We run spraying crews in rice districts, and we fly, own and repair our machines ourselves. We want a battery-powered crop-spraying drone that two people can handle from a farm track.

1. Quantity: 200 a year. Cost aim: 4,000 US dollars each to build, without batteries.
2. Payload: 10 litres of spray. Take-off mass with a full tank must stay under the 25 kg limit of our pilots' licences.
3. Each pass must cover at least 4 m. In use, nothing may be wider than 4.3 m, since the tracks run between trees.
4. One charge must empty a full tank within 8 minutes and leave 30% in the batteries.
5. It must run on our own packs, two in series for 44.4 V. Each is 22.2 V, 16 Ah, 195 x 76 x 66 mm and 1.9 kg. Power budget in a fully loaded hover: 3,100 W.
6. For gusts, full lift must be at least 1.7 times the loaded weight.
7. With a full tank, it must take 2 g in flight and on landing.
8. For transport it must fit a van floor 1.75 m square under a shelf 0.85 m high. Wide parts may come off with hand tools.
9. It works in sun, mud and pesticide mist. Liquid spilt while filling must not reach the batteries or electronics.
10. Our mechanics must be able to change a motor, the pump or the landing gear with hand tools, and to flush everything that carries liquid.
11. The maker is a light metal and plastics workshop. It has no laminating room, and there is no money for injection moulds.

## Design

**Lift within a 1.75 m square**

1. **Mass and loads.** I budget 13 kg empty with batteries, so 23 kg or 226 N at take-off. At 2 g the full tank pulls about 200 N.

2. **Four rotors.** Six rotors in a ring within the van's square could be no larger than about 600 mm, which gives 1.7 m² of disc. Four 711 mm rotors give 1.6 m² with two fewer motors, controllers and propellers to buy and repair. The price is that a quadcopter can't fly on after losing one motor. So the flight controller keeps it under 5 m and 6 m/s, inside a fence that lies 20 m from anyone, the crew included, and cuts all four motors once it tips past 60°. Braking at 3 m/s² carries it 6² / (2 x 3) = 6 m over the line, and a fall from 5 m takes 1 s, so another 6 m. The other 8 m are for the tumble and the error of the satellite fix. That allowance needs a trial, and the crews haven't yet said whether they can keep 20 m away. Motors 850 mm apart leave 139 mm between blade tips.

3. **Direct drive.** Each motor gives 120 N at 4,800 rpm and 3.7 N m. At 3,400 rpm it gives 120 x (3,400/4,800)² = 60 N for 1.856 N m, against 3 N m rated. Four of them then take 4 x 1.856 x 356 rad/s = 2,640 W at the shafts, or 3,030 W at a guessed 87% efficiency. That lifts 24.5 kg, not the 25.5 kg tallied below. Two 6901 bearings carry each shaft, and there is no reducer to service.

**A frame that can be mended**

4. **Tubes between plates.** A load-bearing shell would have to be laminated, and a broken arm would scrap it. Instead, four 30 x 1 mm aluminium tubes are clamped between two 1.5 mm aluminium plates, 40 mm apart. Full thrust bends a tube most at its outer clamp: 120 N x 314 mm / 639 mm³ = 59 MPa, and the first dowel hole sees about 3 x 33 = 99 MPa. 6061-T6 yields at 240 MPa.

5. **No twisting arms.** A screw keys each tube to the lower plate, and a dowel keys each motor riser to its tube. Friction alone needn't keep the rotors upright.

6. **A skin that carries no flight load.** Injection moulds are ruled out, and bought-in laminates work against the cost aim. The two half shells are formed ABS, 1.2 mm above and 1.5 mm below. Holes of 97 mm let the upper one lift off over the 91 mm motors.

**Four metres of spray**

7. **Booms.** Nozzles under the motors would stand only 850 mm apart. I use two booms with three nozzles each, 800 mm apart along the boom. The outer tips are 3.85 m apart, and half a nozzle spacing beyond each gives about 4.6 m.

8. **Wet booms.** A 16 x 0.8 mm aluminium tube is both beam and pipe, which saves a hose along it. At the pump's highest pressure its wall sees 0.48 x 7.2 / 0.8 = 4.3 MPa.

9. **Stays.** Unstayed, a full boom would droop about 40 mm under tube and liquid alone (wL⁴/8EI) and swing with every correction. Two 12 x 0.5 mm stays run to each boom from the front and rear leg sockets. The boom rises 15° from the skid, so stays and boom form a tripod.

**Ten litres under the frame**

10. **Tank.** A round polypropylene tub hangs below the plates, with crossed baffles against surge and a floor that slopes 10° to the outlet. Its centre is 45 mm ahead of the rotors' centre. If the empty aircraft balances there, a full tank moves the balance 10 x 45 / 23 = 20 mm.

11. **Flow.** Six fine tips pass 1.45 L/min at 2.5 bar. The pump gives up to 2.6 L/min and 4.8 bar. A three-way cock shuts the tank off for strainer cleaning, or drains it.

12. **Spills.** An 8 mm rim surrounds the battery bay, under a hatch with a gasket. The gutter outside it drains to both flanks, and a rubber seal closes the shell round the filler neck. Glued rims, 6 mm high, stand round the air inlet and motor hole on top of each arm.

**Landing gear**

13. **Two welded frames.** Each has two legs and a skid of 22 x 1 mm tube, plus the boom's post. At the 25.5 kg tallied below, half of a 2 g landing in mid-skid gives 250 x 400 / 4 / 331 = 76 MPa. The legs push into sockets, with one M5 bolt each.

**Power and leads**

14. **Current.** Hover takes 3,220 / 44.4 = 73 A. The packs feed a 150 A fuse and a varnished power board through 16 mm² leads, and the board feeds four 80 A controllers. The tail switch cuts everything. Arm leads run along the tubes inside the shell, and the boom hoses are tied to the rear legs.

**Making 200 a year**

- Plates: laser-cut 6061, flat, with every hole in the same cut.
- Motor seats, battery tray and pump bracket: laser-cut and bent 5052, inside radius 2 mm.
- Clamps, risers, posts, caps and collars: milled 6061, each from one outline of constant thickness.
- Leg sockets, stay eyes, boom ends and mast fittings: turned, some then milled.
- Arms, booms, stays and cross bars: sawn tube. Legs and skids share one 110 mm bend radius; they are bent soft, welded, then aged.
- Shells and hatch: formed ABS with 3° draft on the side walls. The shells are then routed.
- Tank: formed tub, laser-cut lid and baffles, turned neck, cap and outlet, all polypropylene.
- Saddles, bushes, arm rims and shaped washers: printed PA12, which needs no tool.
- Bought: motors, controllers, propellers, pump, nozzles, fittings, hoses and avionics.

**Assembly and service**

1. Weld the tank and leg frames.
2. Build fuse, board, flight controller and leg sockets onto the lower plate.
3. Clamp the arms under the upper plate; add risers, seats and motors.
4. Fit the battery tray, hang the tank, then screw on the lower and upper shells.
5. Fit leg frames, cross bars, booms and stays.
6. Raise the pump on its bracket through the belly; connect the hoses.
7. Fit batteries, hatch and filler cap, and the propellers last.

A motor comes off by four screws, reached through the 60 mm opening under the arm tip, and the plugs in its three leads. The pump comes out on its bracket by two screws, once its hoses and plugs are parted. A plug in each boom's outer end opens it for flushing.

**Check against the brief**

1. Cost: not costed; parts and hours at 200 a year must be priced against 4,000 dollars before release. Formed skins, laser-cut plates, plain tubes and bought drives serve it.
2. Payload: to be tested. The tub holds 11.6 litres as a plain cylinder, less 1.2 for the floor, 0.4 for the corner radius and 0.1 for the baffles. That is about 9.9; the rest stands in the neck, so there is little to spare. Mass: missed on paper. My piece-by-piece tally comes nearer 14.9 kg empty, or 24.9 kg with ten litres, and booms left full by the last flight add 0.6 kg, which makes 25.5 kg. About 1 kg must come out of the shells, frame and landing gear, whose strength then has to be worked out again, and every addition, then the first aircraft with tank and booms full, must be weighed.
3. Width: met, 3.89 of 4.3 m over the boom plugs. Swath: to be tested, about 4.6 m.
4. Spraying time: to be tested. 10 / 1.45 = 6.9 minutes, using 370 of 710 Wh at 3,220 W.
5. Packs: fit not shown. Two take 152 of the 153 mm between the tray's foam cheeks, so used, swollen ones must be measured before its width is fixed. Hover power: missed on paper. At 25.5 kg each rotor must give 63 N. That takes 2,800 W at the four shafts, or 3,220 W at 87% efficiency. At 24.5 kg it would be 3,030 W, which leaves 70 W for the pump and electronics. The 87% is a guess, so the draw must be measured in a loaded hover.
6. Lift: to be tested. 480 N is 2.1 times 23 kg and 1.92 times 25.5 kg. It draws some 195 A, so it's for seconds only.
7. 2 g: to be tested. The skids' 76 MPa doubles if one lands first, so their welds have to be worked out, and so do the tank's plastic ears. A stay buckles at about 95 N. A fore-and-aft knock of 22 N at the collar can reach that. Whether a stay may be the part that gives is for the crews to say. If not, 16 x 0.8 mm stays would hold about 350 N but add 0.3 kg.
8. Transport: met, 1,561 of 1,750 mm square over the blade tips and 729 of 850 mm high with booms and stays off. The booms are about 1.9 m long, so they must lie slantwise beneath the aircraft. Taking the stays off means drawing the four leg bolts and refitting them, which is slow. Handling is still to be tried: two people would carry 7.5 kg each, tank empty.
9. Spills and mist: to be tested. The arms are open for cooling, so motors and controllers rely on varnish and potting. Spilt liquid would run in there too if the openings lay flush with the skin, so each arm's air inlet and motor hole have raised rims, to be tried with a spill. Sun and mud: not shown. Heat under the closed hatch must be worked out, and painted ABS tried in both and in pesticide.
10. Repair: met, with hand tools; a leg frame comes off by two leg bolts and two cross bar bolts, once its boom and hose are off. Flushing: to be tested. Each boom's inner end lies below its first nozzle, so it drains only with its hose off.
11. Maker's limits: met, with no laminating and no injection mould.

One more risk to test: I estimate the arms' first vibration at 35 Hz, which the rotors pass at 2,100 rpm while running up. If they shake there, the run-up must pass that speed faster, since slightly stiffer tubes would only bring the vibration nearer the hover speeds of 44 to 57 turns a second.

The model that follows hasn't yet lost its kilogram. It can't be released until it has.

design.py (build123d, millimetres) builds the pieces and their assembly, and ends with product, the parts list, where each made piece names the folder of its shop programs. Part 1 of 4:

FILE: design.py
"""Crop spraying quadcopter: a closed shell over a clamped tube frame, a 10 litre tank, and two stayed wet booms. The tail is -y."""

import functools
import math
from collections import defaultdict

from build123d import *


MOTOR_PITCH = 850
ARM = MOTOR_PITCH / math.sqrt(2)
ARM_TURNS = (45, 135, 225, 315)
M3_CLEAR, M4_CLEAR, M5_CLEAR = 3.4, 4.5, 5.5
PORT_D, PORT_PITCH, PORT_CORE, PORT_L, PORT_BORE = 13.16, 1.337, 11.8, 7, 7  # G1/4
BEND_R = 2

# Frame
TUBE_D, TUBE_WALL, TUBE_Z, TUBE_FROM, TUBE_TO = 30, 1, 493, 142, 528  # an arm's first mode, about 35 Hz, lies under the hover speeds of 44 to 57 turns a second
KEY_HOLE, DOWEL_D, DOWEL_L, DOWEL_HOLE = 4.1, 4, 10, 3.98  # a screw keys each tube to the lower plate, and a dowel each riser to the tube
PLATE_T, PLATE_GAP = 1.5, 40
FLOOR, CEILING = TUBE_Z - PLATE_GAP / 2, TUBE_Z + PLATE_GAP / 2
FRAME_BOTTOM, FRAME_TOP = FLOOR - PLATE_T, CEILING + PLATE_T
PLATE_W, PLATE_TAIL, PLATE_NOSE, PLATE_FILLET = 208, -186, 130, 16
RIB_ROOT, RIB_ROOT_W, RIB_END_R, RIB_WINDOW = 100, 108, 27, [(186, 0, 23), (241, 0, 14)]
UPPER_WINDOWS = [(0, -17, 144, 184), (52, -167, 72, 22)]  # x, y, width, length
LOWER_WINDOWS = [(0, 0, 44, 100), (-66, 0, 44, 110), (66, 0, 44, 110), (-34, -90, 52, 48), (0, 88, 96, 48), (0, -146, 100, 56)]
WINDOW_R, FLANK_POSTS = 10, [(-96, 0), (96, 0)]  # the posts keep the upper plate from buckling under full thrust
CLINCH_NUT_HOLE, CLINCH_POST_HOLE, CLINCH_STUD_HOLE = 5.4, 4.2, 4  # M4, M3, M4
CLAMP_W, CLAMP_T, CLAMP_SPLIT, CLAMP_BOLTS = 48, 8, 1, 38
LEG_SPREAD = 200
CLAMP_STATIONS = (150, LEG_SPREAD * math.sqrt(2))
RISER_STATIONS = (425, 520)
SEAT_T, SEAT_FROM, SEAT_TO, SEAT_FLANGE, SEAT_SCREW_DROP = 2, 416, 633, 20, 13
SEAT_CENTRE_D, SEAT_LEAD_SLOT, SEAT_TAPER, SEAT_WINDOW_W, SEAT_WINDOWS = 16, (17, 9), (70, 11), 28, [(472.5, 56), (551, 44)]
BUSH_WALL, BUSH_PLAY = 1, 0.3
RISER_CHAMFER, RISER_WINDOW, RISER_WINDOW_Z, RISER_THREAD, RISER_PLAY = 4, (32, 26), 35, 12, 0.4
RISER_W = CLAMP_W - RISER_PLAY  # goes between the seat's two bent flanges
STANDOFF, STANDOFF_STUD, STANDOFF_THREAD, CROWN_SPACER = 8, 8, 6.5, 4  # male-female M4 standoffs carry the keels and the tank
ESC_AT, ESC_SIZE, ESC_SCREWS, ESC_EAR, ESC_FIN, ESC_FIN_PITCH = sum(RISER_STATIONS) / 2, (64, 36, 16), 78, 2, (40, 1.5, 7), 5

WALL, LOWER_WALL, SEAM, SEAM_GAP, FULLNESS, DRAFT, CREASE_R, FLOOR_R = 1.2, 1.5, 522, 0.2, 2.6, 3, 5, 3
KEEL = SEAM - SEAM_GAP / 2 - (FLOOR - STANDOFF - LOWER_WALL)
MERIDIANS = (0, 12, 25, 45, 62, 77)
# Waterlines of the body: half width, half length
UPPER_BODY = [(192, 286, 0), (191.6, 285.6, 7), (189, 279, 21), (173, 250, 43), (138, 200, 61), (92, 136, 81), (42, 62, 91), (8, 12, 91)]
LOWER_BODY = [(192, 286, 0), (191.7, 285.7, 5), (190, 283, 34), (184, 274, 74), (180, 267, 94), (177, 256, 124), (170, 234, 159), (128, 172, 183), (60, 80, 183)]
# Sections of an arm: reach, half width, height from the seam; the last is the tip
UPPER_ARM = [(300, 76, 35), (370, 66, 32), (470, 63, 32), (550, 65, 32), (604, 68, 32), (651, 49, 32), (675, 0, 32)]
LOWER_ARM = [(300, 76, 68), (360, 66, KEEL), (RISER_STATIONS[0], 63, KEEL), (490, 63, KEEL), (548, 65, KEEL), (604, 68, 30), (651, 49, 8), (675, 0, 6)]
UPPER_PROFILE = ((1, 0), (0.994, 0.22), (0.95, 0.7), (0.62, 1), (0, 1))
LOWER_PROFILE = ((1, 0), (0.994, 0.1), (0.97, 0.6), (0.6, 1), (0, 1))
MOTOR_HOLE, VENT_D, SOCKET_HOLE, FILLER_HOLE = 97, 60, 56, 67  # the upper shell lifts off over the motors
AIR_INLET, AIR_OUTLET = (60, 34), (60, 22)  # the downwash enters each arm over its speed controller and leaves by the keel
NECK_SEAL_W, NECK_SEAL_T, NECK_SEAL_GRIP = 3, 1.2, 0.6
ARM_RIM_W, ARM_RIM_H, ARM_RIM_ROOT = 2, 6, 12  # width, height over the arm's crown, and a depth under it that lies inside the skin all round
CROWN = SEAM + SEAM_GAP / 2 + UPPER_ARM[2][2]
SEAT_Z = CROWN - WALL - CROWN_SPACER
RISER_H = SEAT_Z - SEAT_T - TUBE_Z
LIP_T, LIP_H, LIP_REACH, LIP_LEAD_IN = 0.5, 4.5, 560, 0.7
SHELL_POST, SHELL_POSTS = 50, [(x, y) for x in (-94, 94) for y in (-70, 40)]
BELLY_POST, BELLY_POSTS, BELLY_DIMPLE_D, BELLY_SCREW_HOLE = 110, [(-102, -140), (102, -140)], 16, 4
DECK, BELLY_SEAT = FRAME_TOP + SHELL_POST + WALL, FRAME_BOTTOM - BELLY_POST - LOWER_WALL
HATCH_Y, HATCH_W, HATCH_L, HATCH_R, HATCH_PLAY, HATCH_EDGE = -28, 216, 286, 40, 1.5, 3
BAY_Y, BAY_W, BAY_L, BAY_R = -29, 166, 254, 20
COAMING_H, COAMING_W, COAMING_DRAFT, SCUPPER_W, SCUPPER_R = 8, 3.5, 12, 30, 12  # a raised rim round the bay, and a drain to each side of the hatch's gutter
HATCH_GASKET_OUT, HATCH_GASKET_IN, HATCH_GASKET_T, HATCH_GASKET_FITTED, DIMPLE_D, DIMPLE_DRAFT = 1, 6, 5, 3.4, 22, 20
SEAL_WASHER_T, SEAL_WASHER_FITTED = 1, 0.8
NICHE_Y, NICHE_Z, NICHE_W, NICHE_L, NICHE_R = -212, 530, 92, 100, 6
MAST_Y, MAST_SKIN_Z, MAST_SLOPE, MAST_HOLE, BEVEL_WASHER = -191, 585.15, 18.3, 11.5, 4
MAST_SKIN, MAST_SEAT_Z = Location((0, MAST_Y, MAST_SKIN_Z), (MAST_SLOPE, 0, 0)), MAST_SKIN_Z + BEVEL_WASHER

# Motor and propeller; heights from the seat
BOSS_D, BOSS_H, MOTOR_SCREWS, MOTOR_LEADS = 44, 7, 36, 17.5
BELL_D, RING_WALL, RING_FROM, RING_TO, BELL_TOP = 91, 1.5, 19, 41, 49
SLOTS, POLES, MAGNET_T, AIR_GAP, STACK_FROM, STACK_TO, TOOTH_W = 36, 42, 2, 0.5, 20, 38, 2.6  # stator 83 x 18
STATOR_R = BELL_D / 2 - RING_WALL - MAGNET_T - AIR_GAP
YOKE_R, BEARING_TUBE_D, BEARING_TUBE_TOP, BELL_SPIGOT, MOTOR_GRIP = 28, 30, 40, 2.5, 0.04
SHAFT_D, BEARING_D, BEARING_H, BEARING_LEVELS = 12, 24, 6, (3, 34)  # 6901
PROP_D, PROP_HUB_D, PROP_HUB_H, PROP_PILOT, PROP_SCREWS = 711, 40, 8, 10, 20
BLADE = [(16, 22, 6, 0, 0), (46, 34, 5.5, 9, 0), (85, 55, 5, 19, 0), (135, 62, 4.5, 15, 0.5), (205, 54, 3.6, 10, 2), (280, 41, 2.6, 7.5, 4), (335, 27, 1.8, 6.5, 6), (PROP_D / 2, 11, 1, 6, 7)]  # radius, chord, thickness, angle, rise
PROP_WASHER_D, PROP_WASHER_T = 30, 2.5

# Undercarriage
LEG_D, LEG_WALL, LEG_BEND_R, LEG_LEAN, LEG_WAIST, LEG_SHORT = 22, 1, 110, 12, 181, 4
SKID_X, SKID_Z, SKID_FLAT, SKID_TIP, SKID_RISE = 232, LEG_D / 2, 550, 112, 45
LEAN = math.radians(LEG_LEAN)
LEG_CORNERS = [(LEG_WAIST, 0, FRAME_BOTTOM - (LEG_SPREAD - LEG_WAIST) / math.tan(LEAN)), (LEG_WAIST, 0, SKID_Z + (SKID_X - LEG_WAIST) / math.tan(LEAN))]
SOCKET_D, SOCKET_L, SOCKET_STOP, SOCKET_BORE, SOCKET_VENT, SOCKET_BOLT = 26, 68, 10, 22.2, 21, 58
SOCKET_FLANGE_D, SOCKET_FLANGE_H, SOCKET_CONE, SOCKET_FLATS, SOCKET_FLATS_H = 48, 10, 16, 36, 17
SOCKET_PLANE = Plane((LEG_SPREAD, 0, FRAME_BOTTOM), x_dir=(math.cos(LEAN), 0, -math.sin(LEAN)), z_dir=(math.sin(LEAN), 0, math.cos(LEAN)))
BAR_Z, BAR_L, BAR_WALL, BAR_OFFSET, SADDLE_D, SADDLE_WASHER = 333, 396, 0.8, 24, 18, 2.5
END_PLUG_HEAD, END_PLUG_DEPTH, END_PLUG_RIBS = 2, 11, (2.5, 5, 7.5)

BOOM_D, BOOM_WALL, BOOM_RISE, BOOM_FROM, BOOM_TO, BOOM_HOLE = 16, 0.8, 15, -72, 1764, 6
BOOM_BORE = BOOM_D - 2 * BOOM_WALL
POST_H, POST_T, POST_W, POST_FOOT_W, POST_FOOT, POST_SCREWS, POST_THREAD, POST_WINDOW, POST_BORE, BOOM_CAP_H = 47, 16, 34, 20, 39, 25, 10, (14, -23), 12.5, 12
NOZZLE_FIRST, NOZZLE_PITCH = 145, 800
NOZZLES = [NOZZLE_FIRST + k * NOZZLE_PITCH for k in range(3)]
NOZZLE_W, NOZZLE_T, NOZZLE_SCREWS, NOZZLE_STRAP_H, VALVE_Z, TIP_FROM, TIP_TO = 30, 18, 23, 5, -27, -42, -68
INLET_D, INLET_L, BOOM_SPIGOT, SPIGOT_PLAY = 18, 16, 14, 0.3
COLLAR_AT, COLLAR_T, COLLAR_W, COLLAR_BELOW, COLLAR_ABOVE, COLLAR_SLIT, PINCH_Z = 1470, 12, 32, 11, 18, 2.5, 13
COLLAR_BORE = BOOM_D + 0.2
STAY_D, STAY_WALL = 12, 0.5
EYE_T, EYE_END, EYE_SHOULDER, EYE_L, EYE_SPIGOT, EYE_HOLE, EYE_BORE, EYE_BORE_DEPTH = 4, 7, 11, 45, 20, 5.3, 9, 44
BOOM = Pos(SKID_X, 0, SKID_Z) * Rot(0, -BOOM_RISE, 0) * Pos(0, 0, POST_H)
STAY_ROOT = SOCKET_PLANE.from_local_coords((0, LEG_SPREAD - SOCKET_D / 2 - EYE_T / 2, -SOCKET_BOLT))
STAY_END = (BOOM * Pos(COLLAR_AT, COLLAR_W / 2 + EYE_T / 2, 0)).position
STAY_L = (STAY_END - STAY_ROOT).length - 2 * EYE_L
STAY_SWEEP = math.degrees(math.asin((STAY_ROOT - STAY_END).normalized().Y))

# Tank
TANK_Y, TANK_R, TANK_WALL, TANK_FILLET, TANK_LIP, SUMP_Z, SUMP_R, SUMP_SLOPE = 45, 163, 1.5, 60, 4, 316, 16, 10
LID_T, FLANGE_R, EAR_R, TANK_BOLT_R, EAR_TURNS = 1.5, 176, 10, 175, (42, 138, 225, 315)
TANK_TOP = FRAME_BOTTOM - STANDOFF - LID_T
TANK_EARS = [(TANK_BOLT_R * math.cos(math.radians(a)), TANK_BOLT_R * math.sin(math.radians(a))) for a in EAR_TURNS]
TANK_BOLTS = [(x, y + TANK_Y) for x, y in TANK_EARS]
TANK_POSTS, TANK_NUTS = TANK_BOLTS[:2], TANK_BOLTS[2:]  # the front ears hang on both plates, the rear ones beside the inner clamps
BAFFLE_T, BAFFLE_H, BAFFLE_TOP_W, BAFFLE_KNEE, BAFFLE_FOOT_W, BAFFLE_HOLE = 1.5, 112, 308, (302, 74), 256, 44
PEG_W, PEG_HOLE, PEG_CIRCLE = 4, 4.5, 250
FILLER_Y, NECK_D, NECK_WALL, NECK_TOP, NECK_PITCH, NECK_THREAD, NECK_SEAT = 171, 64, 3, 614, 2, 12, (59.8, 0.6)
CAP_D, CAP_H, CAP_TOP, CAP_THREAD, CAP_RELIEF_D, CAP_VENT = 72, 15, 3, 8, 65, 6
UMBRELLA_D, BLOW_OFF_D, BLOW_OFF_PITCH = 16, 2, 11
CAP_GASKET_T, CAP_GASKET_FITTED, CAP_GASKET_BORE, BASKET_T, BASKET_D, BASKET_RIM, BASKET_H = 2, 1.6, 52, 0.4, 56, 59.4, 60
CAP_SKIRT = CAP_H - CAP_TOP - CAP_GASKET_FITTED
OUTLET_D, OUTLET_FLANGE_D, OUTLET_H = 20, 28, 7.5
BELLY_HOLE = [(0, TANK_Y, 154), (-27, -203, 22), (27, -203, 22)]

# Pump and hoses
PUMP_Y, PUMP_Z, PUMP_HEAD, PUMP_HEAD_X, PUMP_HEAD_L, PUMP_MOTOR_D, PUMP_MOTOR_L, PUMP_FOOT, PUMP_SHAFT = -147, 408, 54, -60, 68, 46, 52, 8, 5
PUMP_IN, PUMP_OUT, PUMP_BOTTOM = (-48, -133), (-11, -154), PUMP_Z - PUMP_HEAD / 2
PUMP_SCREWS = [(x, PUMP_Z + z) for x in (-38, 38) for z in (-19, 19)]
BRACKET_Y, BRACKET_T, BRACKET_W, BRACKET_BOTTOM, BRACKET_EAR_R, BRACKET_WINDOW = PUMP_Y - PUMP_HEAD / 2 - PUMP_FOOT, 1.5, 96, 381, 6, (56, 60)
BRACKET_BOLTS = [(x, -141) for x in (-70, 70)]  # beyond the pump's ends, so that pump and bracket come out through the belly
HOSE_D, HOSE_BORE, HOSE_BEND_R, TIE_W, TIE_T, TIE_HEAD, TIE_LEVELS, ARM_TIE = 10, 7, 30, 3.6, 1.2, (4.4, 6.4, 6.2), (160, 205), 360
FITTING_D, FITTING_HEX, FITTING_HEX_H, FITTING_AXIS, FITTING_REACH, HOSE_STOP = 18, 16, 5.5, 16.5, 27, 6
METER_D, METER_H = 26, PUMP_BOTTOM - BAR_Z - FITTING_AXIS
STRAINER_D, STRAINER_BOWL_D, STRAINER_H, STRAINER_PORT, STRAINER_TURN, STRAINER_SIDE, STEM_GRIP = 26, 50, 81, 59, 55, 8, 0.04
COCK_D, COCK_AXIS, COCK_H, COCK_SIDE, COCK_PLUG_D, COCK_LEVER, COCK_PLAY = 22, 15, 24.5, 4, 12, (24, 6, 3), 0.06

# Batteries and electronics
BATTERY, BATTERY_Y, BATTERY_EDGE, BATTERY_GAP = (76, 195, 66), -15, 5, 1
TRAY_SPACER, TRAY_T, TRAY_W, TRAY_L, TRAY_SIDE, TRAY_WINDOW, PAD_T = 5, 1.5, 158, 224, 13, (54, 172, 38), 2
TRAY_Z = FRAME_TOP + TRAY_SPACER
BATTERY_Z = TRAY_Z + TRAY_T + PAD_T
TRAY_SCREWS = [(x, BATTERY_Y + y) for x in (-64, 64) for y in (-105, 105)]
HATCH_POSTS, HATCH_SCREWS = (75, 80), [(0, BATTERY_Y + y) for y in (-105, 105)]
DIMPLES = [(x, y, TRAY_Z + TRAY_T + post + WALL) for (x, y), post in zip(HATCH_SCREWS, HATCH_POSTS)]
CHEEK, CHEEK_UP = (1, 200, 12), 4
STRAP_W, STRAP_T, STRAPS = 20, 1.5, (BATTERY_Y - 50, BATTERY_Y + 50)
QS10, QS10_PITCH, QS10_SCREWS, QS10_EAR, QS10_BELOW, QS10_CUP, QS10_PLUG_H = (40, 18), 20, 52, 4, 20, (12, 14), 42
BATTERY_SOCKETS = [(x * (BATTERY[0] + BATTERY_GAP) / 2, -140) for x in (-1, 1)]
BOARD_W, BOARD_L, BOARD_T, BOARD_R, BOARD_HOLE, BOARD_STANDOFF = 116, 100, 1.6, 4, 3.2, 8
BOARD_Z, BOARD_SCREWS = FRAME_BOTTOM + BOARD_STANDOFF, [(x, y) for x in (-32, 32) for y in (-43, 43)]
SHIELD, SHIELD_T = (184, 118), 0.5
XT60, XT60_PITCH, XT60_PINS, XT60_HOLE, XT60_PLUG_L, ESC_SOCKET_Y = (17, 15.6, 8.4), 7.2, 15.4, 2.7, 12, 20
XT_WALL, XT_GRIP = 1, 0.04
MAIN_PADS, MAIN_PITCH, MAIN_HOLE, MAIN_LEAD = -40, 20, 6, 8.5  # 16 mm2
FUSE_Y, FUSE_PITCH, FUSE_BLADE, FUSE_BODY = -90, 30, (12, 41, 0.8), (12, 16, 8)  # MIDI
FUSE_X = (MAIN_PITCH + FUSE_PITCH) / 2
FUSE_HOLDER, FUSE_STUD, FUSE_SCREW_PITCH, FUSE_COVER_T, FUSE_COVER_FROM, FUSE_COVER_TO = (16, 58, 8), 10, 48, 1, 3, 21
FUSE_STUDS, FUSE_SCREWS = ([(FUSE_X + end * pitch / 2, FUSE_Y) for end in (1, -1)] for pitch in (FUSE_PITCH, FUSE_SCREW_PITCH))
LUG_W, LUG_T, LUG_REACH, LUG_TUBE, LUG_BORE, LUG_BARREL = 12, 2, 24, 7.5, 5.5, 11
LUG_Z = FLOOR + FUSE_HOLDER[2] + FUSE_BLADE[2]
BOARD_PLUGS = {"switch": (-51, -1), "gauge": (-42, -1), "pump": (47, -1), "controller": (0, 1)}  # x, and which end of the board
DECK_POST, DECK_SIZE, CONTROLLER, CONTROLLER_PAD_T = 15, (76, 98), (40, 58, 14), 3
CONTROLLER_DECK_Z = BOARD_Z + BOARD_T + DECK_POST
CONTROLLER_Z = CONTROLLER_DECK_Z + PLATE_T + CONTROLLER_PAD_T
RADIO, RADIO_AT = (44, 24, 12), (-36, -168)

# Tail: mast, niche and controls
MAST_D, MAST_WALL, MAST_FOOT_D, MAST_FOOT_H, MAST_FOOT_TIP, MAST_STUD, MAST_STUD_L, MAST_SOCKET = 8, 0.8, 16, 20, 12, 10, 20, 15
MAST_PITCH, MAST_WAY, GLUE_PLAY = 1, 6.4, 0.2  # passes a four-way JST SH plug, 5 x 2.8
MAST_HEAD_D, MAST_HEAD_T, MAST_HEAD_BOSS, MAST_HEAD_H, RECEIVER_Z, RECEIVER_D, RECEIVER_H = 36, 2, 11, 12, 720, 52, 9
MAST_FROM, MAST_TO = MAST_SEAT_Z + MAST_FOOT_H - MAST_SOCKET, RECEIVER_Z - MAST_HEAD_T
UNDER_MAST = MAST_SKIN_Z - WALL / math.cos(math.radians(MAST_SLOPE)) - BEVEL_WASHER
PILLAR_D, PILLAR_WALL, PILLAR_L, PILLAR_THREAD, PILLAR_PLAY, PILLAR_TOMMY, PILLAR_TONGUE = 13, 2, 69, 14, 0.3, (4, 30), 23
PANEL_W, PANEL_H, PANEL_UP, GAUGE, GAUGE_X, GAUGE_SCREWS, GAUGE_LEAD = 78, 38, 22, (40, 26, 8), 14, 30, 11  # passes a two-way JST XH plug
ANTENNA_X, ANTENNA_UP, ANTENNA_L, SMA_D, SMA_L = -24, -3, 88, 6.35, 9
NICHE_WALL = Plane((0, NICHE_Y, NICHE_Z), x_dir=(1, 0, 0), z_dir=(0, -math.cos(math.radians(DRAFT)), math.sin(math.radians(DRAFT))))
PANEL = NICHE_WALL.location * Pos(0, PANEL_UP, 0)
PANEL_HOLES = [(ANTENNA_X, ANTENNA_UP, 6.5), (GAUGE_X, 0, GAUGE_LEAD), *((GAUGE_X + side * GAUGE_SCREWS / 2, 0, M3_CLEAR) for side in (-1, 1))]
# x, z, barrel, pitch, head, head height, face, depth, nut across flats, how far the head sinks on the curved wall, and where the nut meets it
CONTROLS = {"switch": (0, 480, 22, 1, 25, 2.2, 17, 30, 25, 0.15, 1.65), "lamp": (59, 481, 16, 1, 18, 2, 10.5, 26, 19, 0.08, 1.75), "button": (56, 511, 12, 0.75, 14, 1.5, 9, 18, 14, 0.03, 1.65)}
SWITCH_TRAVEL, BUTTON_TRAVEL, CONTROL_TABS, CONTROL_THREAD, CONTROL_PANEL, CONTROL_NUT, CONTROL_PLAY = 3, 1.5, 6, 12, 2, 3, 0.5

UP, DOWN = (Align.CENTER, Align.CENTER, Align.MIN), (Align.CENTER, Align.CENTER, Align.MAX)

# Outlines of the turned pieces: radius, height
SOCKET_OUTLINE = [(SOCKET_FLANGE_D / 2, 6), (SOCKET_FLANGE_D / 2, -SOCKET_FLANGE_H), (SOCKET_D / 2, -SOCKET_CONE), (SOCKET_D / 2, 0.5 - SOCKET_L), (SOCKET_D / 2 - 0.5, -SOCKET_L)]
SOCKET_INSIDE = [(SOCKET_BORE / 2 + 0.5, -SOCKET_L), (SOCKET_BORE / 2, 0.5 - SOCKET_L), (SOCKET_BORE / 2, -SOCKET_STOP), (SOCKET_VENT / 2, -SOCKET_STOP), (SOCKET_VENT / 2, 6)]
SPIGOT_R, EYE_SPIGOT_R = (BOOM_BORE - SPIGOT_PLAY) / 2, (STAY_D - 2 * STAY_WALL - SPIGOT_PLAY) / 2
INLET_OUTLINE = [(INLET_D / 2 - 0.5, INLET_L), (INLET_D / 2, INLET_L - 0.5), (INLET_D / 2, 0), (SPIGOT_R, 0), (SPIGOT_R, 0.5 - BOOM_SPIGOT), (SPIGOT_R - 0.5, -BOOM_SPIGOT)]
EYE_OUTLINE = [(EYE_SPIGOT_R - 0.3, EYE_L + EYE_SPIGOT), (EYE_SPIGOT_R, EYE_L + EYE_SPIGOT - 0.3), (EYE_SPIGOT_R, EYE_L), (STAY_D / 2, EYE_L), (STAY_D / 2, 2 - EYE_END), (STAY_D / 2 - 2, -EYE_END)]
MAST_FOOT_OUTLINE = [(MAST_FOOT_TIP / 2, MAST_FOOT_H), (MAST_FOOT_D / 2, 6), (MAST_FOOT_D / 2, 0), (MAST_STUD / 2, 0), (MAST_STUD / 2, 0.8 - MAST_STUD_L), (MAST_STUD / 2 - 0.8, -MAST_STUD_L)]
MAST_RELIEF_D, MAST_RELIEF_W = 8.6, 2.15
MAST_HEAD_OUTLINE = [(MAST_HEAD_D / 2, 0), (MAST_HEAD_D / 2, -MAST_HEAD_T), (MAST_HEAD_BOSS / 2 + 2, -MAST_HEAD_T - 1), (MAST_HEAD_BOSS / 2, -MAST_HEAD_H)]
WASHER_OUTLINE = [(PROP_WASHER_D / 2 - 0.5, PROP_WASHER_T), (PROP_WASHER_D / 2, PROP_WASHER_T - 0.5), (PROP_WASHER_D / 2, 0)]
OUTLET_OUTLINE = [(OUTLET_FLANGE_D / 2 - 3, OUTLET_H - TANK_WALL), (OUTLET_FLANGE_D / 2, 2), (OUTLET_FLANGE_D / 2, 0), (OUTLET_D / 2 - 0.1, 0), (OUTLET_D / 2 - 0.1, -TANK_WALL)]
CAP_OUTLINE = [(CAP_D / 2 - 2, CAP_H), (CAP_D / 2, CAP_H - 2), (CAP_D / 2, 0.5), (CAP_D / 2 - 0.5, 0)]
INLET_BORE, INLET_THREAD = 8, 10


def turned(outline, inside=None):
    """A solid of revolution about z: the outline from top to bottom, then the inside back up."""
    with BuildPart() as part:
        with BuildSketch(Plane.XZ):
            Polygon(*(outline + (inside or [(0, outline[-1][1]), (0, outline[0][1])]))[::-1], align=None)
        revolve(axis=Axis.Z)
    return part.part


def drilled(d, depth):
    """What a 118 degree drill removes below z = 0."""
    return turned([(d / 2, 0), (d / 2, -depth)], [(0, -depth - 0.3 * d), (0, 0)])


def tapped_hole(d, core, depth):
    """A blind thread below z = 0, drilled 3 deeper."""
    return turned([(d / 2, 0), (d / 2, -depth), (core / 2, -depth), (core / 2, -depth - 3)], [(0, -depth - 3 - 0.3 * core), (0, 0)])


def belt(circles, grow=0):
    """What a band encloses that is drawn tight round circles (x, y, radius), given anticlockwise."""
    spans = []
    for (x, y, r), (u, v, s) in zip(circles, circles[1:] + circles[:1]):
        turn = math.atan2(v - y, u - x) - math.acos((r - s) / math.hypot(u - x, v - y))
        out = Vector(math.cos(turn), math.sin(turn))
        spans.append((Vector(x, y) + out * (r + grow), Vector(u, v) + out * (s + grow)))
    with BuildSketch() as sketch:
        with BuildLine():
            for (a, b), (c, _) in zip(spans, spans[1:] + spans[:1]):
                Line(a, b)
                TangentArc(b, c, tangent=b - a)
        make_face()
    return sketch.sketch


def pipe(corners, radius, outside, bore):
    """A tube along straights between corners, bent to one radius."""
    with BuildPart() as tube:
        with BuildLine() as path:
            FilletPolyline(*corners, radius=radius)
        with BuildSketch(Plane(corners[0], z_dir=Vector(corners[1]) - Vector(corners[0]))):
            Circle(outside / 2)
            Circle(bore / 2, mode=Mode.SUBTRACT)
        sweep(path=path.wire())
    return tube.part


def straight_tube(d, wall, start, end):
    with BuildPart() as tube:
        with BuildSketch(Plane.YZ.offset(start)):
            Circle(d / 2)
            Circle(d / 2 - wall, mode=Mode.SUBTRACT)
        extrude(amount=end - start)
    return tube.part


def ring(outside, bore, height):
    with BuildPart() as part:
        with BuildSketch():
            Circle(outside / 2)
            Circle(bore / 2, mode=Mode.SUBTRACT)
        extrude(amount=height)
    return part.part


# Shell


def cage(upper):
    """The four-sided net that governs one half of the skin: waterlines round the body, and arches along the four arms that grow out of it."""
    body, arm, profile, way = (UPPER_BODY, UPPER_ARM, UPPER_PROFILE, 1) if upper else (LOWER_BODY, LOWER_ARM, LOWER_PROFILE, -1)
    rim = SEAM + way * SEAM_GAP / 2
    turns = [math.radians(a + half) for half in (0, 180) for a in (*MERIDIANS, 90, *(180 - a for a in MERIDIANS[:0:-1]))]

    def on_body(turn, half_width, half_length, rise):
        r = (abs(math.cos(turn) / half_width) ** FULLNESS + abs(math.sin(turn) / half_length) ** FULLNESS) ** (-1 / FULLNESS)
        return r * math.cos(turn), r * math.sin(turn), rim + way * rise

    def on_arm(turn, reach, across, rise):
        return *tuple(Vector(reach, across).rotate(Axis.Z, turn))[:2], rim + way * rise

    def band(a, b):
        return list(zip(a, a[1:], b[1:], b))

    rings = [[on_body(turn, *line) for turn in turns] for line in body]
    quads = [quad for j, (a, b) in enumerate(zip(rings, rings[1:])) for i, quad in enumerate(band(a + a[:1], b + b[:1])) if j > 2 or i % 6 not in (2, 3)]
    for k, turn in enumerate(ARM_TURNS):
        arches = [[*(line[6 * k + 2] for line in rings[:4]), rings[3][6 * k + 3], *(line[6 * k + 4] for line in rings[3::-1])]]
        arches += [[on_arm(turn, reach, half * f, high * g) for f, g in (*((-f, g) for f, g in profile), *profile[-2::-1])] for reach, half, high in arm[:-1]]
        nose = [*(on_arm(turn, arm[-1][0] - (1 - f) * arm[-2][1], 0, arm[-1][2] * g) for f, g in profile[:3]), arches[-1][4]]
        for a, b in [*zip(arches, arches[1:]), (arches[-1][:4], nose), (nose, arches[-1][:4:-1])]:
            quads += band(b, a)
    return quads, rim, way


@functools.cache
def fairing(upper, inset):
    """The poles of one cubic patch to each mesh of the net, set in by inset: all patches, and those along a rim by their side that lies on it."""
    quads, seam, way = cage(upper)
    corners = [quad[k:] + quad[:k] for quad in quads for k in range(4)]
    sides = {corner[:2] for corner in corners}
    rims = [(a, b) for a, b in sorted(sides) if (b, a) not in sides]
    around, at, on_rim = defaultdict(list), {}, {a for a, _ in rims}
    for a, b, _, d in corners:
        around[a].append((Vector(b) - Vector(a)).normalized().cross((Vector(d) - Vector(a)).normalized()) * way)
    for a, normals in around.items():
        out = sum(normals, Vector())
        at[a] = Vector(a) - Vector(out.X, out.Y, out.Z * (a[2] != seam)).normalized() * inset
    inner, edge, tip = {}, defaultdict(list), defaultdict(list)
    for a, b, c, d in corners:
        meshes = 4 if a in on_rim else len(around[a])
        inner[a, b] = (at[a] * meshes + (at[b] + at[d]) * 2 + at[c]) / (meshes + 5)
        for other in (b, d):
            along_rim = (a, other) not in sides or (other, a) not in sides
            edge[a, other].append((at[a] * 2 + at[other]) / 3 if along_rim else inner[a, b])
            if along_rim or a not in on_rim:
                tip[a].append(edge[a, other][-1])
    edge, tip = ({key: sum(points, Vector()) / len(points) for key, points in group.items()} for group in (edge, tip))

    def poles(a, b, c, d):
        return [[tip[a], edge[a, b], edge[b, a], tip[b]], [edge[a, d], inner[a, b], inner[b, c], edge[b, c]],
                [edge[d, a], inner[d, a], inner[c, d], edge[c, b]], [tip[d], edge[d, c], edge[c, d], tip[c]]]

    return [poles(*quad) for quad in quads], {(a[:2], b[:2]): poles(a, b, c, d) for a, b, c, d in sorted(corners) if (a, b) in rims}


@functools.cache
def hull(upper, inset=0):
    """One half of the body as a solid."""
    patches, along_rims = fairing(upper, inset)
    ends = Wire.combine([Edge.make_bezier(*poles[0]) for poles in along_rims.values()])
    return Solid(Shell([*map(Face.make_bezier_surface, patches), *map(Face, ends)])).fix()


def make_seam_lip(turn):
    """A strip inside the lower shell's rim, from one arm to the next, over which the upper shell slides."""
    def waterline(side, inset, down, up):
        """down: a share of the first mesh under the seam; up: a height above it."""
        weights = [math.comb(3, k) * down ** k * (1 - down) ** (3 - k) for k in range(4)]
        return [sum((pole * weight for pole, weight in zip(column, weights)), Vector(0, 0, up)) for column in zip(*fairing(False, inset)[1][side])]

    def covered(point):
        point = Vector(point).rotate(Axis.Z, -turn)
        return point.X > abs(point.Y) and point.length < LIP_REACH

    sides = [side for side, poles in fairing(False, LOWER_WALL)[1].items() if poles[0][0].Z > SEAM - 1 and all(map(covered, side))]
    levels = [(LOWER_WALL, 0.5, 0), (LOWER_WALL, 0, 0), (LOWER_WALL + LIP_LEAD_IN, 0, LIP_H)]
    section = levels + [(inset + LIP_T, down, up) for inset, down, up in levels[::-1]]
    faces = []
    for side in sides:
        lines = [waterline(side, *level) for level in section]
        faces += [Face.make_bezier_surface([a, b]) for a, b in zip(lines, lines[1:] + lines[:1])]
        for end in (0, -1):
            if sum(side[end] in other for other in sides) == 1:
                faces += [Face.make_bezier_surface([[lines[k][end], lines[k + 1][end]], [lines[5 - k][end], lines[4 - k][end]]]) for k in (0, 1)]
    return Solid(Shell(faces)).fix()


def hollowed(outside, room):
    """The wall between two bodies that are open on the same plane, their largest flat face."""
    mouths = [body.faces().filter_by(GeomType.PLANE).sort_by(SortBy.AREA)[-1] for body in (outside, room)]
    walls = [face for body, mouth in zip((outside, room), mouths) for face in body.faces() if face != mouth]
    return Solid(Shell([*walls, Face(mouths[0].outer_wire(), [mouths[1].outer_wire()])])).fix()


def hatch_outline(grow):
    with BuildSketch() as outline:
        with Locations((0, HATCH_Y)):
            RectangleRounded(HATCH_W + 2 * grow, HATCH_L + 2 * grow, HATCH_R + grow)
    return outline.sketch


def flare(inset, draft):
    """How much wider the floor of a drafted recess is on the far side of a wall."""
    return inset * math.tan(math.radians(45 - draft / 2))


def round_creases(form, radius):
    """Fillets the edges along which a recess or a side wall leaves the faired skin, except at the form's mouth."""
    skin = {edge for face in form.faces().filter_by(GeomType.BEZIER) for edge in face.edges()}
    others = form.faces().filter_by(GeomType.BEZIER, reverse=True).sort_by(SortBy.AREA)[:-1]
    return form.solid().fillet(radius, [edge for face in others for edge in face.edges() if edge in skin])


def bay_outline(grow):
    with BuildSketch() as outline:
        with Locations((0, BAY_Y)):
            RectangleRounded(BAY_W + 2 * grow, BAY_L + 2 * grow, BAY_R + grow)
    return outline.sketch


def gutter_outline(grow):
    """The floor round the hatch, with a scupper out to each flank."""
    with BuildSketch() as outline:
        add(hatch_outline(HATCH_PLAY + grow))
        with Locations((0, HATCH_Y)):
            Rectangle(2 * UPPER_BODY[0][0], SCUPPER_W + 2 * grow)
        fillet([v for v in outline.vertices() if abs(v.X) < HATCH_W / 2 + SCUPPER_R and abs(v.Y - HATCH_Y) < SCUPPER_W], SCUPPER_R - grow)
    return outline.sketch


def upper_form(inset):
    grow = flare(inset, DRAFT)
    with BuildPart() as recesses:
        with BuildSketch(Plane.XY.offset(NICHE_Z - inset)), Locations((0, NICHE_Y - NICHE_L / 2)):
            RectangleRounded(NICHE_W + 2 * grow, NICHE_L + 2 * grow, NICHE_R + grow)
        with BuildSketch(Plane.XY.offset(DECK - inset)):
            add(gutter_outline(grow))
        extrude(amount=70, taper=-DRAFT)
        fillet([edge for solid in recesses.solids() for edge in solid.faces().sort_by(Axis.Z)[0].edges() if abs(edge.center().X) < UPPER_BODY[0][0] - 1], FLOOR_R + inset)
    with BuildPart() as skin:
        add(hull(True, inset))
        add(recesses.part, mode=Mode.SUBTRACT)
    with BuildPart() as form:
        add(round_creases(skin.part, CREASE_R - inset))
        with BuildSketch(Plane.XY.offset(DECK + COAMING_H - inset)):
            add(bay_outline(COAMING_W - flare(inset, COAMING_DRAFT)))
        extrude(amount=-COAMING_H - 1, taper=-COAMING_DRAFT)
        foot, *_, brim = form.edges(Select.LAST).group_by(Axis.Z)
        fillet(brim, FLOOR_R - inset)
        fillet(foot, FLOOR_R + inset)
    return form.part.solid()


def upper_openings():
    with BuildSketch() as openings:
        add(bay_outline(0))
        with Locations((0, FILLER_Y)):
            Circle(FILLER_HOLE / 2)
        with PolarLocations(ARM, 4, ARM_TURNS[0]):
            Circle(MOTOR_HOLE / 2)
        with PolarLocations(ESC_AT, 4, ARM_TURNS[0]):
            SlotOverall(*AIR_INLET)
    return openings.sketch


def make_upper_shell():
    with BuildPart() as shell:
        add(hollowed(upper_form(0), upper_form(WALL)))
        with BuildSketch(Plane.XY.offset(NICHE_Z)):
            add(upper_openings())
            with Locations(*SHELL_POSTS):
                Circle(M3_CLEAR / 2)
            with PolarLocations(RISER_STATIONS[1], 4, ARM_TURNS[0]):
                Circle(M5_CLEAR / 2)
        extrude(amount=100, mode=Mode.SUBTRACT)
        with Locations(MAST_SKIN):
            Cylinder(MAST_HOLE / 2, 4 * WALL, mode=Mode.SUBTRACT)
        for x, y, d in PANEL_HOLES:
            with Locations(PANEL * Pos(x, y, 0)):
                Cylinder(d / 2, 4 * WALL, mode=Mode.SUBTRACT)
    return shell.part


def make_neck_seal():
    """A U-section over the edge of the filler's hole, whose back presses on the neck."""
    def band(outside, bore, out, inset):
        return (Pos(0, FILLER_Y, DECK) * ring(outside, bore, NECK_TOP - DECK) & hull(True, out)).solid() - hull(True, inset)

    with BuildPart() as seal:
        add(band(FILLER_HOLE + 2 * NECK_SEAL_W, NECK_D - NECK_SEAL_GRIP, -NECK_SEAL_T, WALL + NECK_SEAL_T))
        add(band(FILLER_HOLE + 4 * NECK_SEAL_W, FILLER_HOLE, 0, WALL), mode=Mode.SUBTRACT)
    return seal.part


def motor_opening(grow):
    with BuildSketch() as opening:
        with Locations((ARM, 0)):
            Circle(MOTOR_HOLE / 2 + grow)
    return opening.sketch


def inlet_opening(grow):
    with BuildSketch() as opening:
        with Locations((ESC_AT, 0)):
            SlotOverall(AIR_INLET[0] + 2 * grow, AIR_INLET[1] + 2 * grow)
    return opening.sketch


def make_arm_rim(opening):
    """Stands on the skin round an opening in an arm that points along x, and keeps spilt liquid out."""
    with BuildPart() as rim:
        with BuildSketch(Plane.XY.offset(CROWN - ARM_RIM_ROOT)):
            add(opening(ARM_RIM_W))
            add(opening(0), mode=Mode.SUBTRACT)
        extrude(amount=ARM_RIM_ROOT + ARM_RIM_H)
        add(Rot(0, 0, -ARM_TURNS[0]) * hull(True), mode=Mode.SUBTRACT)
    return rim.part


@functools.cache
def control_place(name):
    """Where a control sits on the tail, with z pointing out of the wall."""
    x, z, *_, sink, _ = CONTROLS[name]
    point, normal = min(hull(False).find_intersection_points(Axis((x, 0, z), (0, -1, 0))), key=lambda hit: hit[0].Y)
    return Plane(point - normal * sink, x_dir=Vector(0, 0, 1).cross(normal), z_dir=normal).location


def lower_form(inset):
    with BuildPart() as dimples:
        with BuildSketch(Plane.XY.offset(BELLY_SEAT + inset)), Locations(*BELLY_POSTS):
            Circle(BELLY_DIMPLE_D / 2 + flare(inset, DIMPLE_DRAFT))
        extrude(amount=-30, taper=-DIMPLE_DRAFT)
        fillet(dimples.edges().group_by(Axis.Z)[-1], FLOOR_R + inset)
    with BuildPart() as form:
        add(hull(False, inset))
        add(dimples.part, mode=Mode.SUBTRACT)
    return round_creases(form.part, CREASE_R - inset)


def lower_openings():
    with BuildSketch() as openings:
        add(belt(BELLY_HOLE))
        with PolarLocations(ARM, 4, ARM_TURNS[0]):
            Circle(VENT_D / 2)
        with PolarLocations(CLAMP_STATIONS[1], 4, ARM_TURNS[0]):
            Circle(SOCKET_HOLE / 2)
        with PolarLocations(ESC_AT, 4, ARM_TURNS[0]):
            SlotOverall(*AIR_OUTLET)
    return openings.sketch


def make_lower_shell():
    with BuildPart() as shell:
        add(hollowed(lower_form(0), lower_form(LOWER_WALL)))
        with BuildSketch(Plane.XY.offset(SEAM)):
            add(lower_openings())
            with PolarLocations(RISER_STATIONS[0], 4, ARM_TURNS[0]):  # with play for the shell's swelling in the sun
                Circle(M5_CLEAR / 2)
            with Locations(*BELLY_POSTS):
                Circle(BELLY_SCREW_HOLE / 2)
        extrude(amount=-200, mode=Mode.SUBTRACT)
        for name, (_, _, barrel, *_) in CONTROLS.items():
            with Locations(control_place(name)):
                Cylinder((barrel + CONTROL_PLAY) / 2, 8, mode=Mode.SUBTRACT)
    return shell.part


def hatch_form(inset):
    with BuildPart() as form:
        with BuildSketch(Plane.XY.offset(DECK + HATCH_GASKET_FITTED)):
            add(hatch_outline(-inset))
        extrude(amount=50, taper=DRAFT)
        add(hull(True, inset), mode=Mode.INTERSECT)
        for x, y, z in DIMPLES:
            with BuildSketch(Plane((x, y, z - inset))):
                Circle(DIMPLE_D / 2 + flare(inset, DIMPLE_DRAFT))
        extrude(amount=20, taper=-DIMPLE_DRAFT, mode=Mode.SUBTRACT)
    return round_creases(form.part, HATCH_EDGE - inset)


def make_hatch():
    with BuildPart() as hatch:
        add(hollowed(hatch_form(0), hatch_form(WALL)))
        with Locations(*DIMPLES):
            Cylinder(M4_CLEAR / 2, 4 * WALL, mode=Mode.SUBTRACT)
    return hatch.part


def make_hatch_gasket():
    with BuildPart() as gasket:
        with BuildSketch():
            add(hatch_outline(HATCH_GASKET_OUT))
            add(hatch_outline(-HATCH_GASKET_IN), mode=Mode.SUBTRACT)
        extrude(amount=HATCH_GASKET_T)
    return gasket.part


# Frame


def centre_plate(windows, holes):
    """holes: a diameter with its places."""
    with BuildSketch() as plate:
        with Locations((0, (PLATE_TAIL + PLATE_NOSE) / 2)):
            Rectangle(PLATE_W, PLATE_NOSE - PLATE_TAIL)
        with PolarLocations(0, 4, ARM_TURNS[0]):
            add(belt([(RIB_ROOT, 0, RIB_ROOT_W / 2), (CLAMP_STATIONS[1], 0, RIB_END_R)]))
        fillet([v for v in plate.face().outer_wire().vertices() if Vector(v).length < CLAMP_STATIONS[1] - RIB_END_R], PLATE_FILLET / 4)
        with Locations(*[Rot(0, 0, turn) for turn in ARM_TURNS[2:]]):  # the front ribs carry the tank and stay whole
            add(belt(RIB_WINDOW), mode=Mode.SUBTRACT)
        for x, y, width, length in windows:
            with Locations((x, y)):
                RectangleRounded(width, length, WINDOW_R, mode=Mode.SUBTRACT)
        for station in CLAMP_STATIONS:
            with PolarLocations(station, 4, ARM_TURNS[0]), GridLocations(0, CLAMP_BOLTS, 1, 2):
                Circle(M4_CLEAR / 2, mode=Mode.SUBTRACT)
        for d, places in holes:
            with Locations(*places):
                Circle(d / 2, mode=Mode.SUBTRACT)
    return plate.sketch


def make_lower_plate():
    holes = [(M3_CLEAR, TRAY_SCREWS + FLANK_POSTS + FUSE_SCREWS + BELLY_POSTS), (M4_CLEAR, TANK_POSTS), (CLINCH_POST_HOLE, BOARD_SCREWS), (CLINCH_NUT_HOLE, TANK_NUTS + BRACKET_BOLTS)]
    with BuildPart() as plate:
        with BuildSketch():
            add(centre_plate(LOWER_WINDOWS, holes))
            with PolarLocations(CLAMP_STATIONS[0], 4, ARM_TURNS[0]):  # key screws
                Circle(M4_CLEAR / 2, mode=Mode.SUBTRACT)
            with PolarLocations(CLAMP_STATIONS[1], 4, ARM_TURNS[0]), GridLocations(CLAMP_BOLTS, 0, 2, 1):
                Circle(M4_CLEAR / 2, mode=Mode.SUBTRACT)
        extrude(amount=PLATE_T)
    return plate.part


def make_upper_plate():
    socket_screws = [(x + side * QS10_SCREWS / 2, y) for x, y in BATTERY_SOCKETS for side in (-1, 1)]
    with BuildPart() as plate:
        with BuildSketch():
            add(centre_plate(UPPER_WINDOWS, [(M3_CLEAR, SHELL_POSTS + TRAY_SCREWS + FLANK_POSTS + socket_screws), (M4_CLEAR, TANK_POSTS), (CLINCH_STUD_HOLE, HATCH_SCREWS)]))
            with Locations((0, MAST_Y)):  # a tongue steadies the mast's pillar
                Circle(PILLAR_TONGUE / 2)
                Rectangle(PILLAR_TONGUE, PLATE_TAIL - MAST_Y, align=(Align.CENTER, Align.MIN))
                Circle((PILLAR_D + PILLAR_PLAY) / 2, mode=Mode.SUBTRACT)
            with Locations(*BATTERY_SOCKETS):  # QS10 panel sockets
                RectangleRounded(QS10[0] + 0.4, QS10[1] + 0.4, 2, mode=Mode.SUBTRACT)
        extrude(amount=PLATE_T)
    return plate.part


def make_arm_tube():
    with BuildPart() as tube:
        add(straight_tube(TUBE_D, TUBE_WALL, TUBE_FROM, TUBE_TO))
        with Locations(*[(station, 0) for station in (CLAMP_STATIONS[0], *RISER_STATIONS)]):
            Hole(KEY_HOLE / 2)
    return tube.part


def half_clamp(width, height, bore, edge):
    """Half of a split clamp, seen along its tube, with the far corners chamfered."""
    with BuildSketch() as half:
        with Locations((0, CLAMP_SPLIT / 2)):
            Rectangle(width, height - CLAMP_SPLIT / 2, align=(Align.CENTER, Align.MIN))
        chamfer(half.vertices().group_by(Axis.Y)[-1], edge)
        Circle(bore / 2, mode=Mode.SUBTRACT)
    return half.sketch


def tube_clamp_outline():
    return half_clamp(CLAMP_W, PLATE_GAP / 2, TUBE_D, 1)


def make_tube_clamp():
    with BuildPart() as clamp:
        with BuildSketch(Plane.YZ):
            add(tube_clamp_outline())
        extrude(amount=CLAMP_T / 2, both=True)
        with Locations((0, 0, PLATE_GAP / 2)):
            with GridLocations(0, CLAMP_BOLTS, 1, 2):
                Hole(M4_CLEAR / 2)
            Hole(2)  # M4, for a key screw or a keel's standoff
    return clamp.part


def riser_outline():
    with BuildSketch() as riser:
        add(half_clamp(RISER_W, RISER_H, TUBE_D, RISER_CHAMFER))
        with Locations((0, RISER_WINDOW_Z)):
            RectangleRounded(*RISER_WINDOW, 6, mode=Mode.SUBTRACT)
    return riser.sketch


def make_seat_riser():
    with BuildPart() as riser:
        with BuildSketch(Plane.YZ):
            add(riser_outline())
        extrude(amount=CLAMP_T / 2, both=True)
        with Locations(Location((0, 0, CLAMP_SPLIT / 2), (180, 0, 0))), GridLocations(0, CLAMP_BOLTS, 1, 2):
            add(tapped_hole(4, 3.3, RISER_THREAD), mode=Mode.SUBTRACT)
        with Locations(Location((0, 0, SEAT_Z - SEAT_SCREW_DROP - TUBE_Z), (90, 0, 0))):
            Hole(2)
        with Locations((0, 0, RISER_H)):  # M4, for the upper shell
            Hole(2, RISER_H - RISER_WINDOW_Z)
        Cylinder(DOWEL_HOLE / 2, RISER_WINDOW_Z, align=UP, mode=Mode.SUBTRACT)  # P7: only its grip keeps the dowel from falling into the tube
    return riser.part


def channel(width, height, t):
    """The section of a bent channel that stands on its web, by its outside sizes."""
    with BuildSketch() as section:
        Rectangle(width, height, align=(Align.CENTER, Align.MIN))
        fillet(section.vertices().group_by(Axis.Y)[0], BEND_R + t)
        with Locations((0, t)):
            RectangleRounded(width - 2 * t, 2 * height, BEND_R, align=(Align.CENTER, Align.MIN), mode=Mode.SUBTRACT)
    return section.sketch


def seat_web_holes():
    with BuildSketch() as holes:
        with Locations((ARM, 0)):
            Circle(SEAT_CENTRE_D / 2)
            with PolarLocations(MOTOR_SCREWS / 2, 4, 45):
                Circle(M4_CLEAR / 2)
        with Locations((ARM - MOTOR_LEADS, 0)):
            SlotOverall(*SEAT_LEAD_SLOT, rotation=90)
        for station, length in SEAT_WINDOWS:
            with Locations((station, 0)):
                SlotOverall(length, SEAT_WINDOW_W)
        with Locations((ESC_AT, 0)), GridLocations(ESC_SCREWS, 0, 2, 1):
            Circle(M3_CLEAR / 2)
        with Locations((RISER_STATIONS[1], 0)):
            Circle(M4_CLEAR / 2)
    return holes.sketch


def make_motor_seat():
    with BuildPart() as seat:
        with BuildSketch(Plane((SEAT_FROM, 0, 0), x_dir=(0, -1, 0), z_dir=(1, 0, 0))):
            add(channel(CLAMP_W + 2 * SEAT_T, SEAT_FLANGE, SEAT_T))
        extrude(amount=SEAT_TO - SEAT_FROM)
        with BuildSketch(Plane.XZ), Locations((SEAT_TO, -SEAT_FLANGE)):
            Polygon((-SEAT_TAPER[0], 0), (0, 0), (0, SEAT_TAPER[1]), align=None)
        extrude(amount=CLAMP_W, both=True, mode=Mode.SUBTRACT)
        extrude(seat_web_holes(), -SEAT_T, mode=Mode.SUBTRACT)
        with Locations(*[Location((station, 0, -SEAT_SCREW_DROP), (90, 0, 0)) for station in RISER_STATIONS]):
            Hole(M4_CLEAR / 2)
    return seat.part


def make_lead_bush():
    """Lines the seat's slot for the motor leads, from below."""
    def slot(grow):
        return [size - BUSH_PLAY + 2 * grow for size in SEAT_LEAD_SLOT]

    with BuildPart() as bush:
        with BuildSketch():
            SlotOverall(*slot(0), rotation=90)
        extrude(amount=SEAT_T - BUSH_PLAY)
        with BuildSketch():
            SlotOverall(*slot(BUSH_WALL), rotation=90)
        extrude(amount=-BUSH_WALL)
        with BuildSketch():
            SlotOverall(*slot(-BUSH_WALL), rotation=90)
        extrude(amount=SEAT_T, both=True, mode=Mode.SUBTRACT)
    return bush.part


def make_speed_controller():
    length, width, height = ESC_SIZE
    with BuildPart() as controller:
        Box(length, width, height, align=DOWN)
        fillet(controller.edges().filter_by(Axis.X), 2)
        with Locations((0, 0, -height)), GridLocations(0, 5, 1, 6):  # cooling ribs
            Box(length, 2, 4, mode=Mode.SUBTRACT)
        with GridLocations(0, ESC_FIN_PITCH, 1, 5):  # fins that stand through the seat, in the air inlet
            Box(*ESC_FIN, align=UP)
        with BuildSketch():
            SlotOverall(ESC_SCREWS + 8, 12)
            with GridLocations(ESC_SCREWS, 0, 2, 1):
                Circle(M3_CLEAR / 2, mode=Mode.SUBTRACT)
        extrude(amount=-ESC_EAR)
    return controller.part


# Motor and propeller


def make_motor_base():
    low, high = BEARING_LEVELS
    with BuildPart() as base:
        Cylinder(BOSS_D / 2, BOSS_H, align=UP)
        chamfer(base.edges().sort_by(Axis.Z)[0], 0.5)
        Cylinder(BEARING_TUBE_D / 2, BEARING_TUBE_TOP, align=UP)
        with BuildSketch(Plane.XY.offset(BOSS_H)), PolarLocations(BEARING_TUBE_D / 2 - 1, 12, 15):  # cooling ribs
            Rectangle(22, 3.5, align=(Align.MIN, Align.CENTER))
        extrude(amount=STACK_FROM - BOSS_H - 4)
        with Locations((0, 0, STACK_FROM)):
            Cylinder(YOKE_R - 3, 5, align=DOWN)
        Hole(BEARING_D / 2 - 2)
        Cylinder(BEARING_D / 2, low + BEARING_H, align=UP, mode=Mode.SUBTRACT)
        with Locations((0, 0, high)):
            Cylinder(BEARING_D / 2, BEARING_H, align=UP, mode=Mode.SUBTRACT)
        with PolarLocations(MOTOR_SCREWS / 2, 4, 45):
            Cylinder(2, BOSS_H + 1, align=UP, mode=Mode.SUBTRACT)
        with BuildSketch(), Locations((-MOTOR_LEADS, 0)):
            SlotOverall(13, 4.4, rotation=90)
        extrude(amount=STACK_FROM, mode=Mode.SUBTRACT)
    return base.part

@functools.cache
def make_motor_core():
    with BuildPart() as core:
        with BuildSketch(Plane.XY.offset(STACK_FROM)):
            Circle(YOKE_R)
            with PolarLocations(0, SLOTS):
                Rectangle(STATOR_R - 1, TOOTH_W, align=(Align.MIN, Align.CENTER))
            with PolarLocations(STATOR_R - 0.6, SLOTS):
                Rectangle(1, 5.4)
            Circle((BEARING_TUBE_D - MOTOR_GRIP) / 2, mode=Mode.SUBTRACT)
            with PolarLocations(YOKE_R - 6.5, 8):
                Circle(3.5, mode=Mode.SUBTRACT)
        extrude(amount=STACK_TO - STACK_FROM)
    return core.part


def make_motor_winding():
    with BuildPart() as winding:
        with Locations((0, 0, STACK_FROM - 2.5)):
            add(ring(2 * STATOR_R - 3, 2 * YOKE_R + 0.4, STACK_TO - STACK_FROM + 5))
        with BuildSketch(Plane.XY.offset(STACK_FROM)), PolarLocations(0, SLOTS):
            Rectangle(STATOR_R, TOOTH_W, align=(Align.MIN, Align.CENTER))
        extrude(amount=STACK_TO - STACK_FROM, mode=Mode.SUBTRACT)
    return winding.part


def make_motor_bearing():
    with BuildPart() as bearing:
        add(ring(BEARING_D, SHAFT_D + 0.06, BEARING_H))
        with Locations((0, 0, 0), (0, 0, BEARING_H - 0.4)):  # seals
            add(ring(BEARING_D - 3.6, SHAFT_D + 3.8, 0.4), mode=Mode.SUBTRACT)
    return bearing.part


def make_magnet_ring():
    with BuildPart() as magnets:
        with BuildSketch(Plane.XY.offset(RING_FROM)):
            Circle(BELL_D / 2)
            Circle(BELL_D / 2 - RING_WALL, mode=Mode.SUBTRACT)
        extrude(amount=RING_TO - RING_FROM)
        with BuildSketch(Plane.XY.offset(STACK_FROM)), PolarLocations(STATOR_R + AIR_GAP, POLES):
            Rectangle(MAGNET_T + 0.2, 4.8, align=(Align.MIN, Align.CENTER))
        extrude(amount=STACK_TO - STACK_FROM)
    return magnets.part


def make_motor_bell():
    r, hub, spigot, bore = BELL_D / 2, PROP_WASHER_D / 2, (BELL_D + MOTOR_GRIP) / 2 - RING_WALL, (SHAFT_D - MOTOR_GRIP) / 2
    with BuildPart() as bell:
        add(turned([(hub + 9, BELL_TOP), (r - 3, RING_TO + 6), (r, RING_TO + 3), (r, RING_TO), (spigot, RING_TO), (spigot, RING_TO - BELL_SPIGOT)],
                   [(r - 3.5, RING_TO - BELL_SPIGOT), (r - 3.5, RING_TO), (r - 5, RING_TO + 3), (hub + 4, BELL_TOP - 4), (hub, RING_TO), (bore, RING_TO), (bore, BELL_TOP)]))
        with PolarLocations(r - 13, 8):  # cooling windows
            Hole(7)
        with Locations((0, 0, BELL_TOP)), PolarLocations(PROP_SCREWS / 2, 4, 45):
            Hole(1.5)
    return bell.part


def make_motor_shaft():
    r, low, top = SHAFT_D / 2, BEARING_LEVELS[0], BELL_TOP + PROP_HUB_H + PROP_WASHER_T
    return turned([(PROP_PILOT / 2 - 0.5, top), (PROP_PILOT / 2, top - 0.5), (PROP_PILOT / 2, BELL_TOP), (r, BELL_TOP), (r, RING_TO), (r + 1.5, RING_TO),
                   (r + 1.5, BEARING_TUBE_TOP + 0.05), (r, BEARING_TUBE_TOP + 0.05), (r, low - 0.05), (r + 1.5, low - 0.05), (r + 1.5, low - 1.2), (r, low - 1.2), (r, 0.6)])


def make_propeller(hand):
    """hand: 1 turns anticlockwise seen from above, -1 clockwise."""
    with BuildPart() as blade:
        for radius, chord, thick, angle, rise in BLADE:
            with BuildSketch(Plane.YZ.offset(radius)), Locations(Location((0, PROP_HUB_H / 2 + rise), hand * angle)):
                lead = hand * chord
                with BuildLine() as foil:
                    Bezier((-lead / 2, 0), (0, thick * 0.8), (lead / 2, thick * 0.95), (lead / 2, 0))
                    Bezier((lead / 2, 0), (lead / 2, -thick * 0.55), (0, -thick * 0.25), (-lead / 2, 0))
                add(Face(foil.wire()))
        loft()
    with BuildPart() as propeller:
        Cylinder(PROP_HUB_D / 2, PROP_HUB_H, align=UP)
        with PolarLocations(0, 2):
            add(blade.part)
        Hole(PROP_PILOT / 2 + 0.05)
        with PolarLocations(PROP_SCREWS / 2, 4, 45):
            Hole(1.6)
    return propeller.part


def make_propeller_washer():
    with BuildPart() as washer:
        add(turned(WASHER_OUTLINE))
        Hole(PROP_PILOT / 2 + 0.1)
        with PolarLocations(PROP_SCREWS / 2, 4, 45):
            Hole(M3_CLEAR / 2)
    return washer.part


# Undercarriage


def make_leg_socket():
    top = Plane.XY.rotated((0, -LEG_LEAN, 0))
    with BuildPart() as socket:
        add(turned(SOCKET_OUTLINE, SOCKET_INSIDE))
        split(bisect_by=top, keep=Keep.BOTTOM)
        with BuildSketch(top):
            Circle(SOCKET_FLANGE_D)
            Rectangle(SOCKET_FLATS, SOCKET_FLATS, mode=Mode.SUBTRACT)
            with PolarLocations(CLAMP_BOLTS / 2, 4, 45):
                Circle(2)
        extrude(amount=-SOCKET_FLATS_H, mode=Mode.SUBTRACT)
        with Locations(Location((0, 0, -SOCKET_BOLT), (90, 0, 0))):
            Hole(EYE_HOLE / 2)
    return socket.part


def leg_path():
    return [SOCKET_PLANE.from_local_coords((0, 0, -SOCKET_STOP)), *map(Vector, LEG_CORNERS), Vector(SKID_X - LEG_SHORT * math.sin(LEAN), 0, SKID_Z + LEG_SHORT * math.cos(LEAN))]


def leg_holes():
    """Across the leg: the socket's bolt, the cross bar's bolt, and the notch for the skid."""
    return [(SOCKET_PLANE.from_local_coords((0, 0, -SOCKET_BOLT)), EYE_HOLE), (Vector(LEG_WAIST, 0, BAR_Z), EYE_HOLE), (Vector(SKID_X, 0, SKID_Z), LEG_D)]


def make_leg():
    with BuildPart() as leg:
        add(pipe(leg_path(), LEG_BEND_R, LEG_D, LEG_D - 2 * LEG_WALL))
        for centre, d in leg_holes():
            with Locations(Location(centre, (90, 0, 0))):
                Cylinder(d / 2, 2 * LEG_D, mode=Mode.SUBTRACT)
    return leg.part


def skid_path():
    out, up = SKID_TIP * math.cos(math.radians(SKID_RISE)), SKID_TIP * math.sin(math.radians(SKID_RISE))
    return [Vector(0, -SKID_FLAT / 2 - out, up), Vector(0, -SKID_FLAT / 2, 0), Vector(0, SKID_FLAT / 2, 0), Vector(0, SKID_FLAT / 2 + out, up)]


def make_skid():
    return pipe(skid_path(), LEG_BEND_R, LEG_D, LEG_D - 2 * LEG_WALL)


def make_cross_bar():
    with BuildPart() as bar:
        add(straight_tube(LEG_D, BAR_WALL, -BAR_L / 2, BAR_L / 2))
        with GridLocations(2 * LEG_WAIST, 0, 2, 1):
            Cylinder(EYE_HOLE / 2, 2 * LEG_D, rotation=(90, 0, 0), mode=Mode.SUBTRACT)
    return bar.part
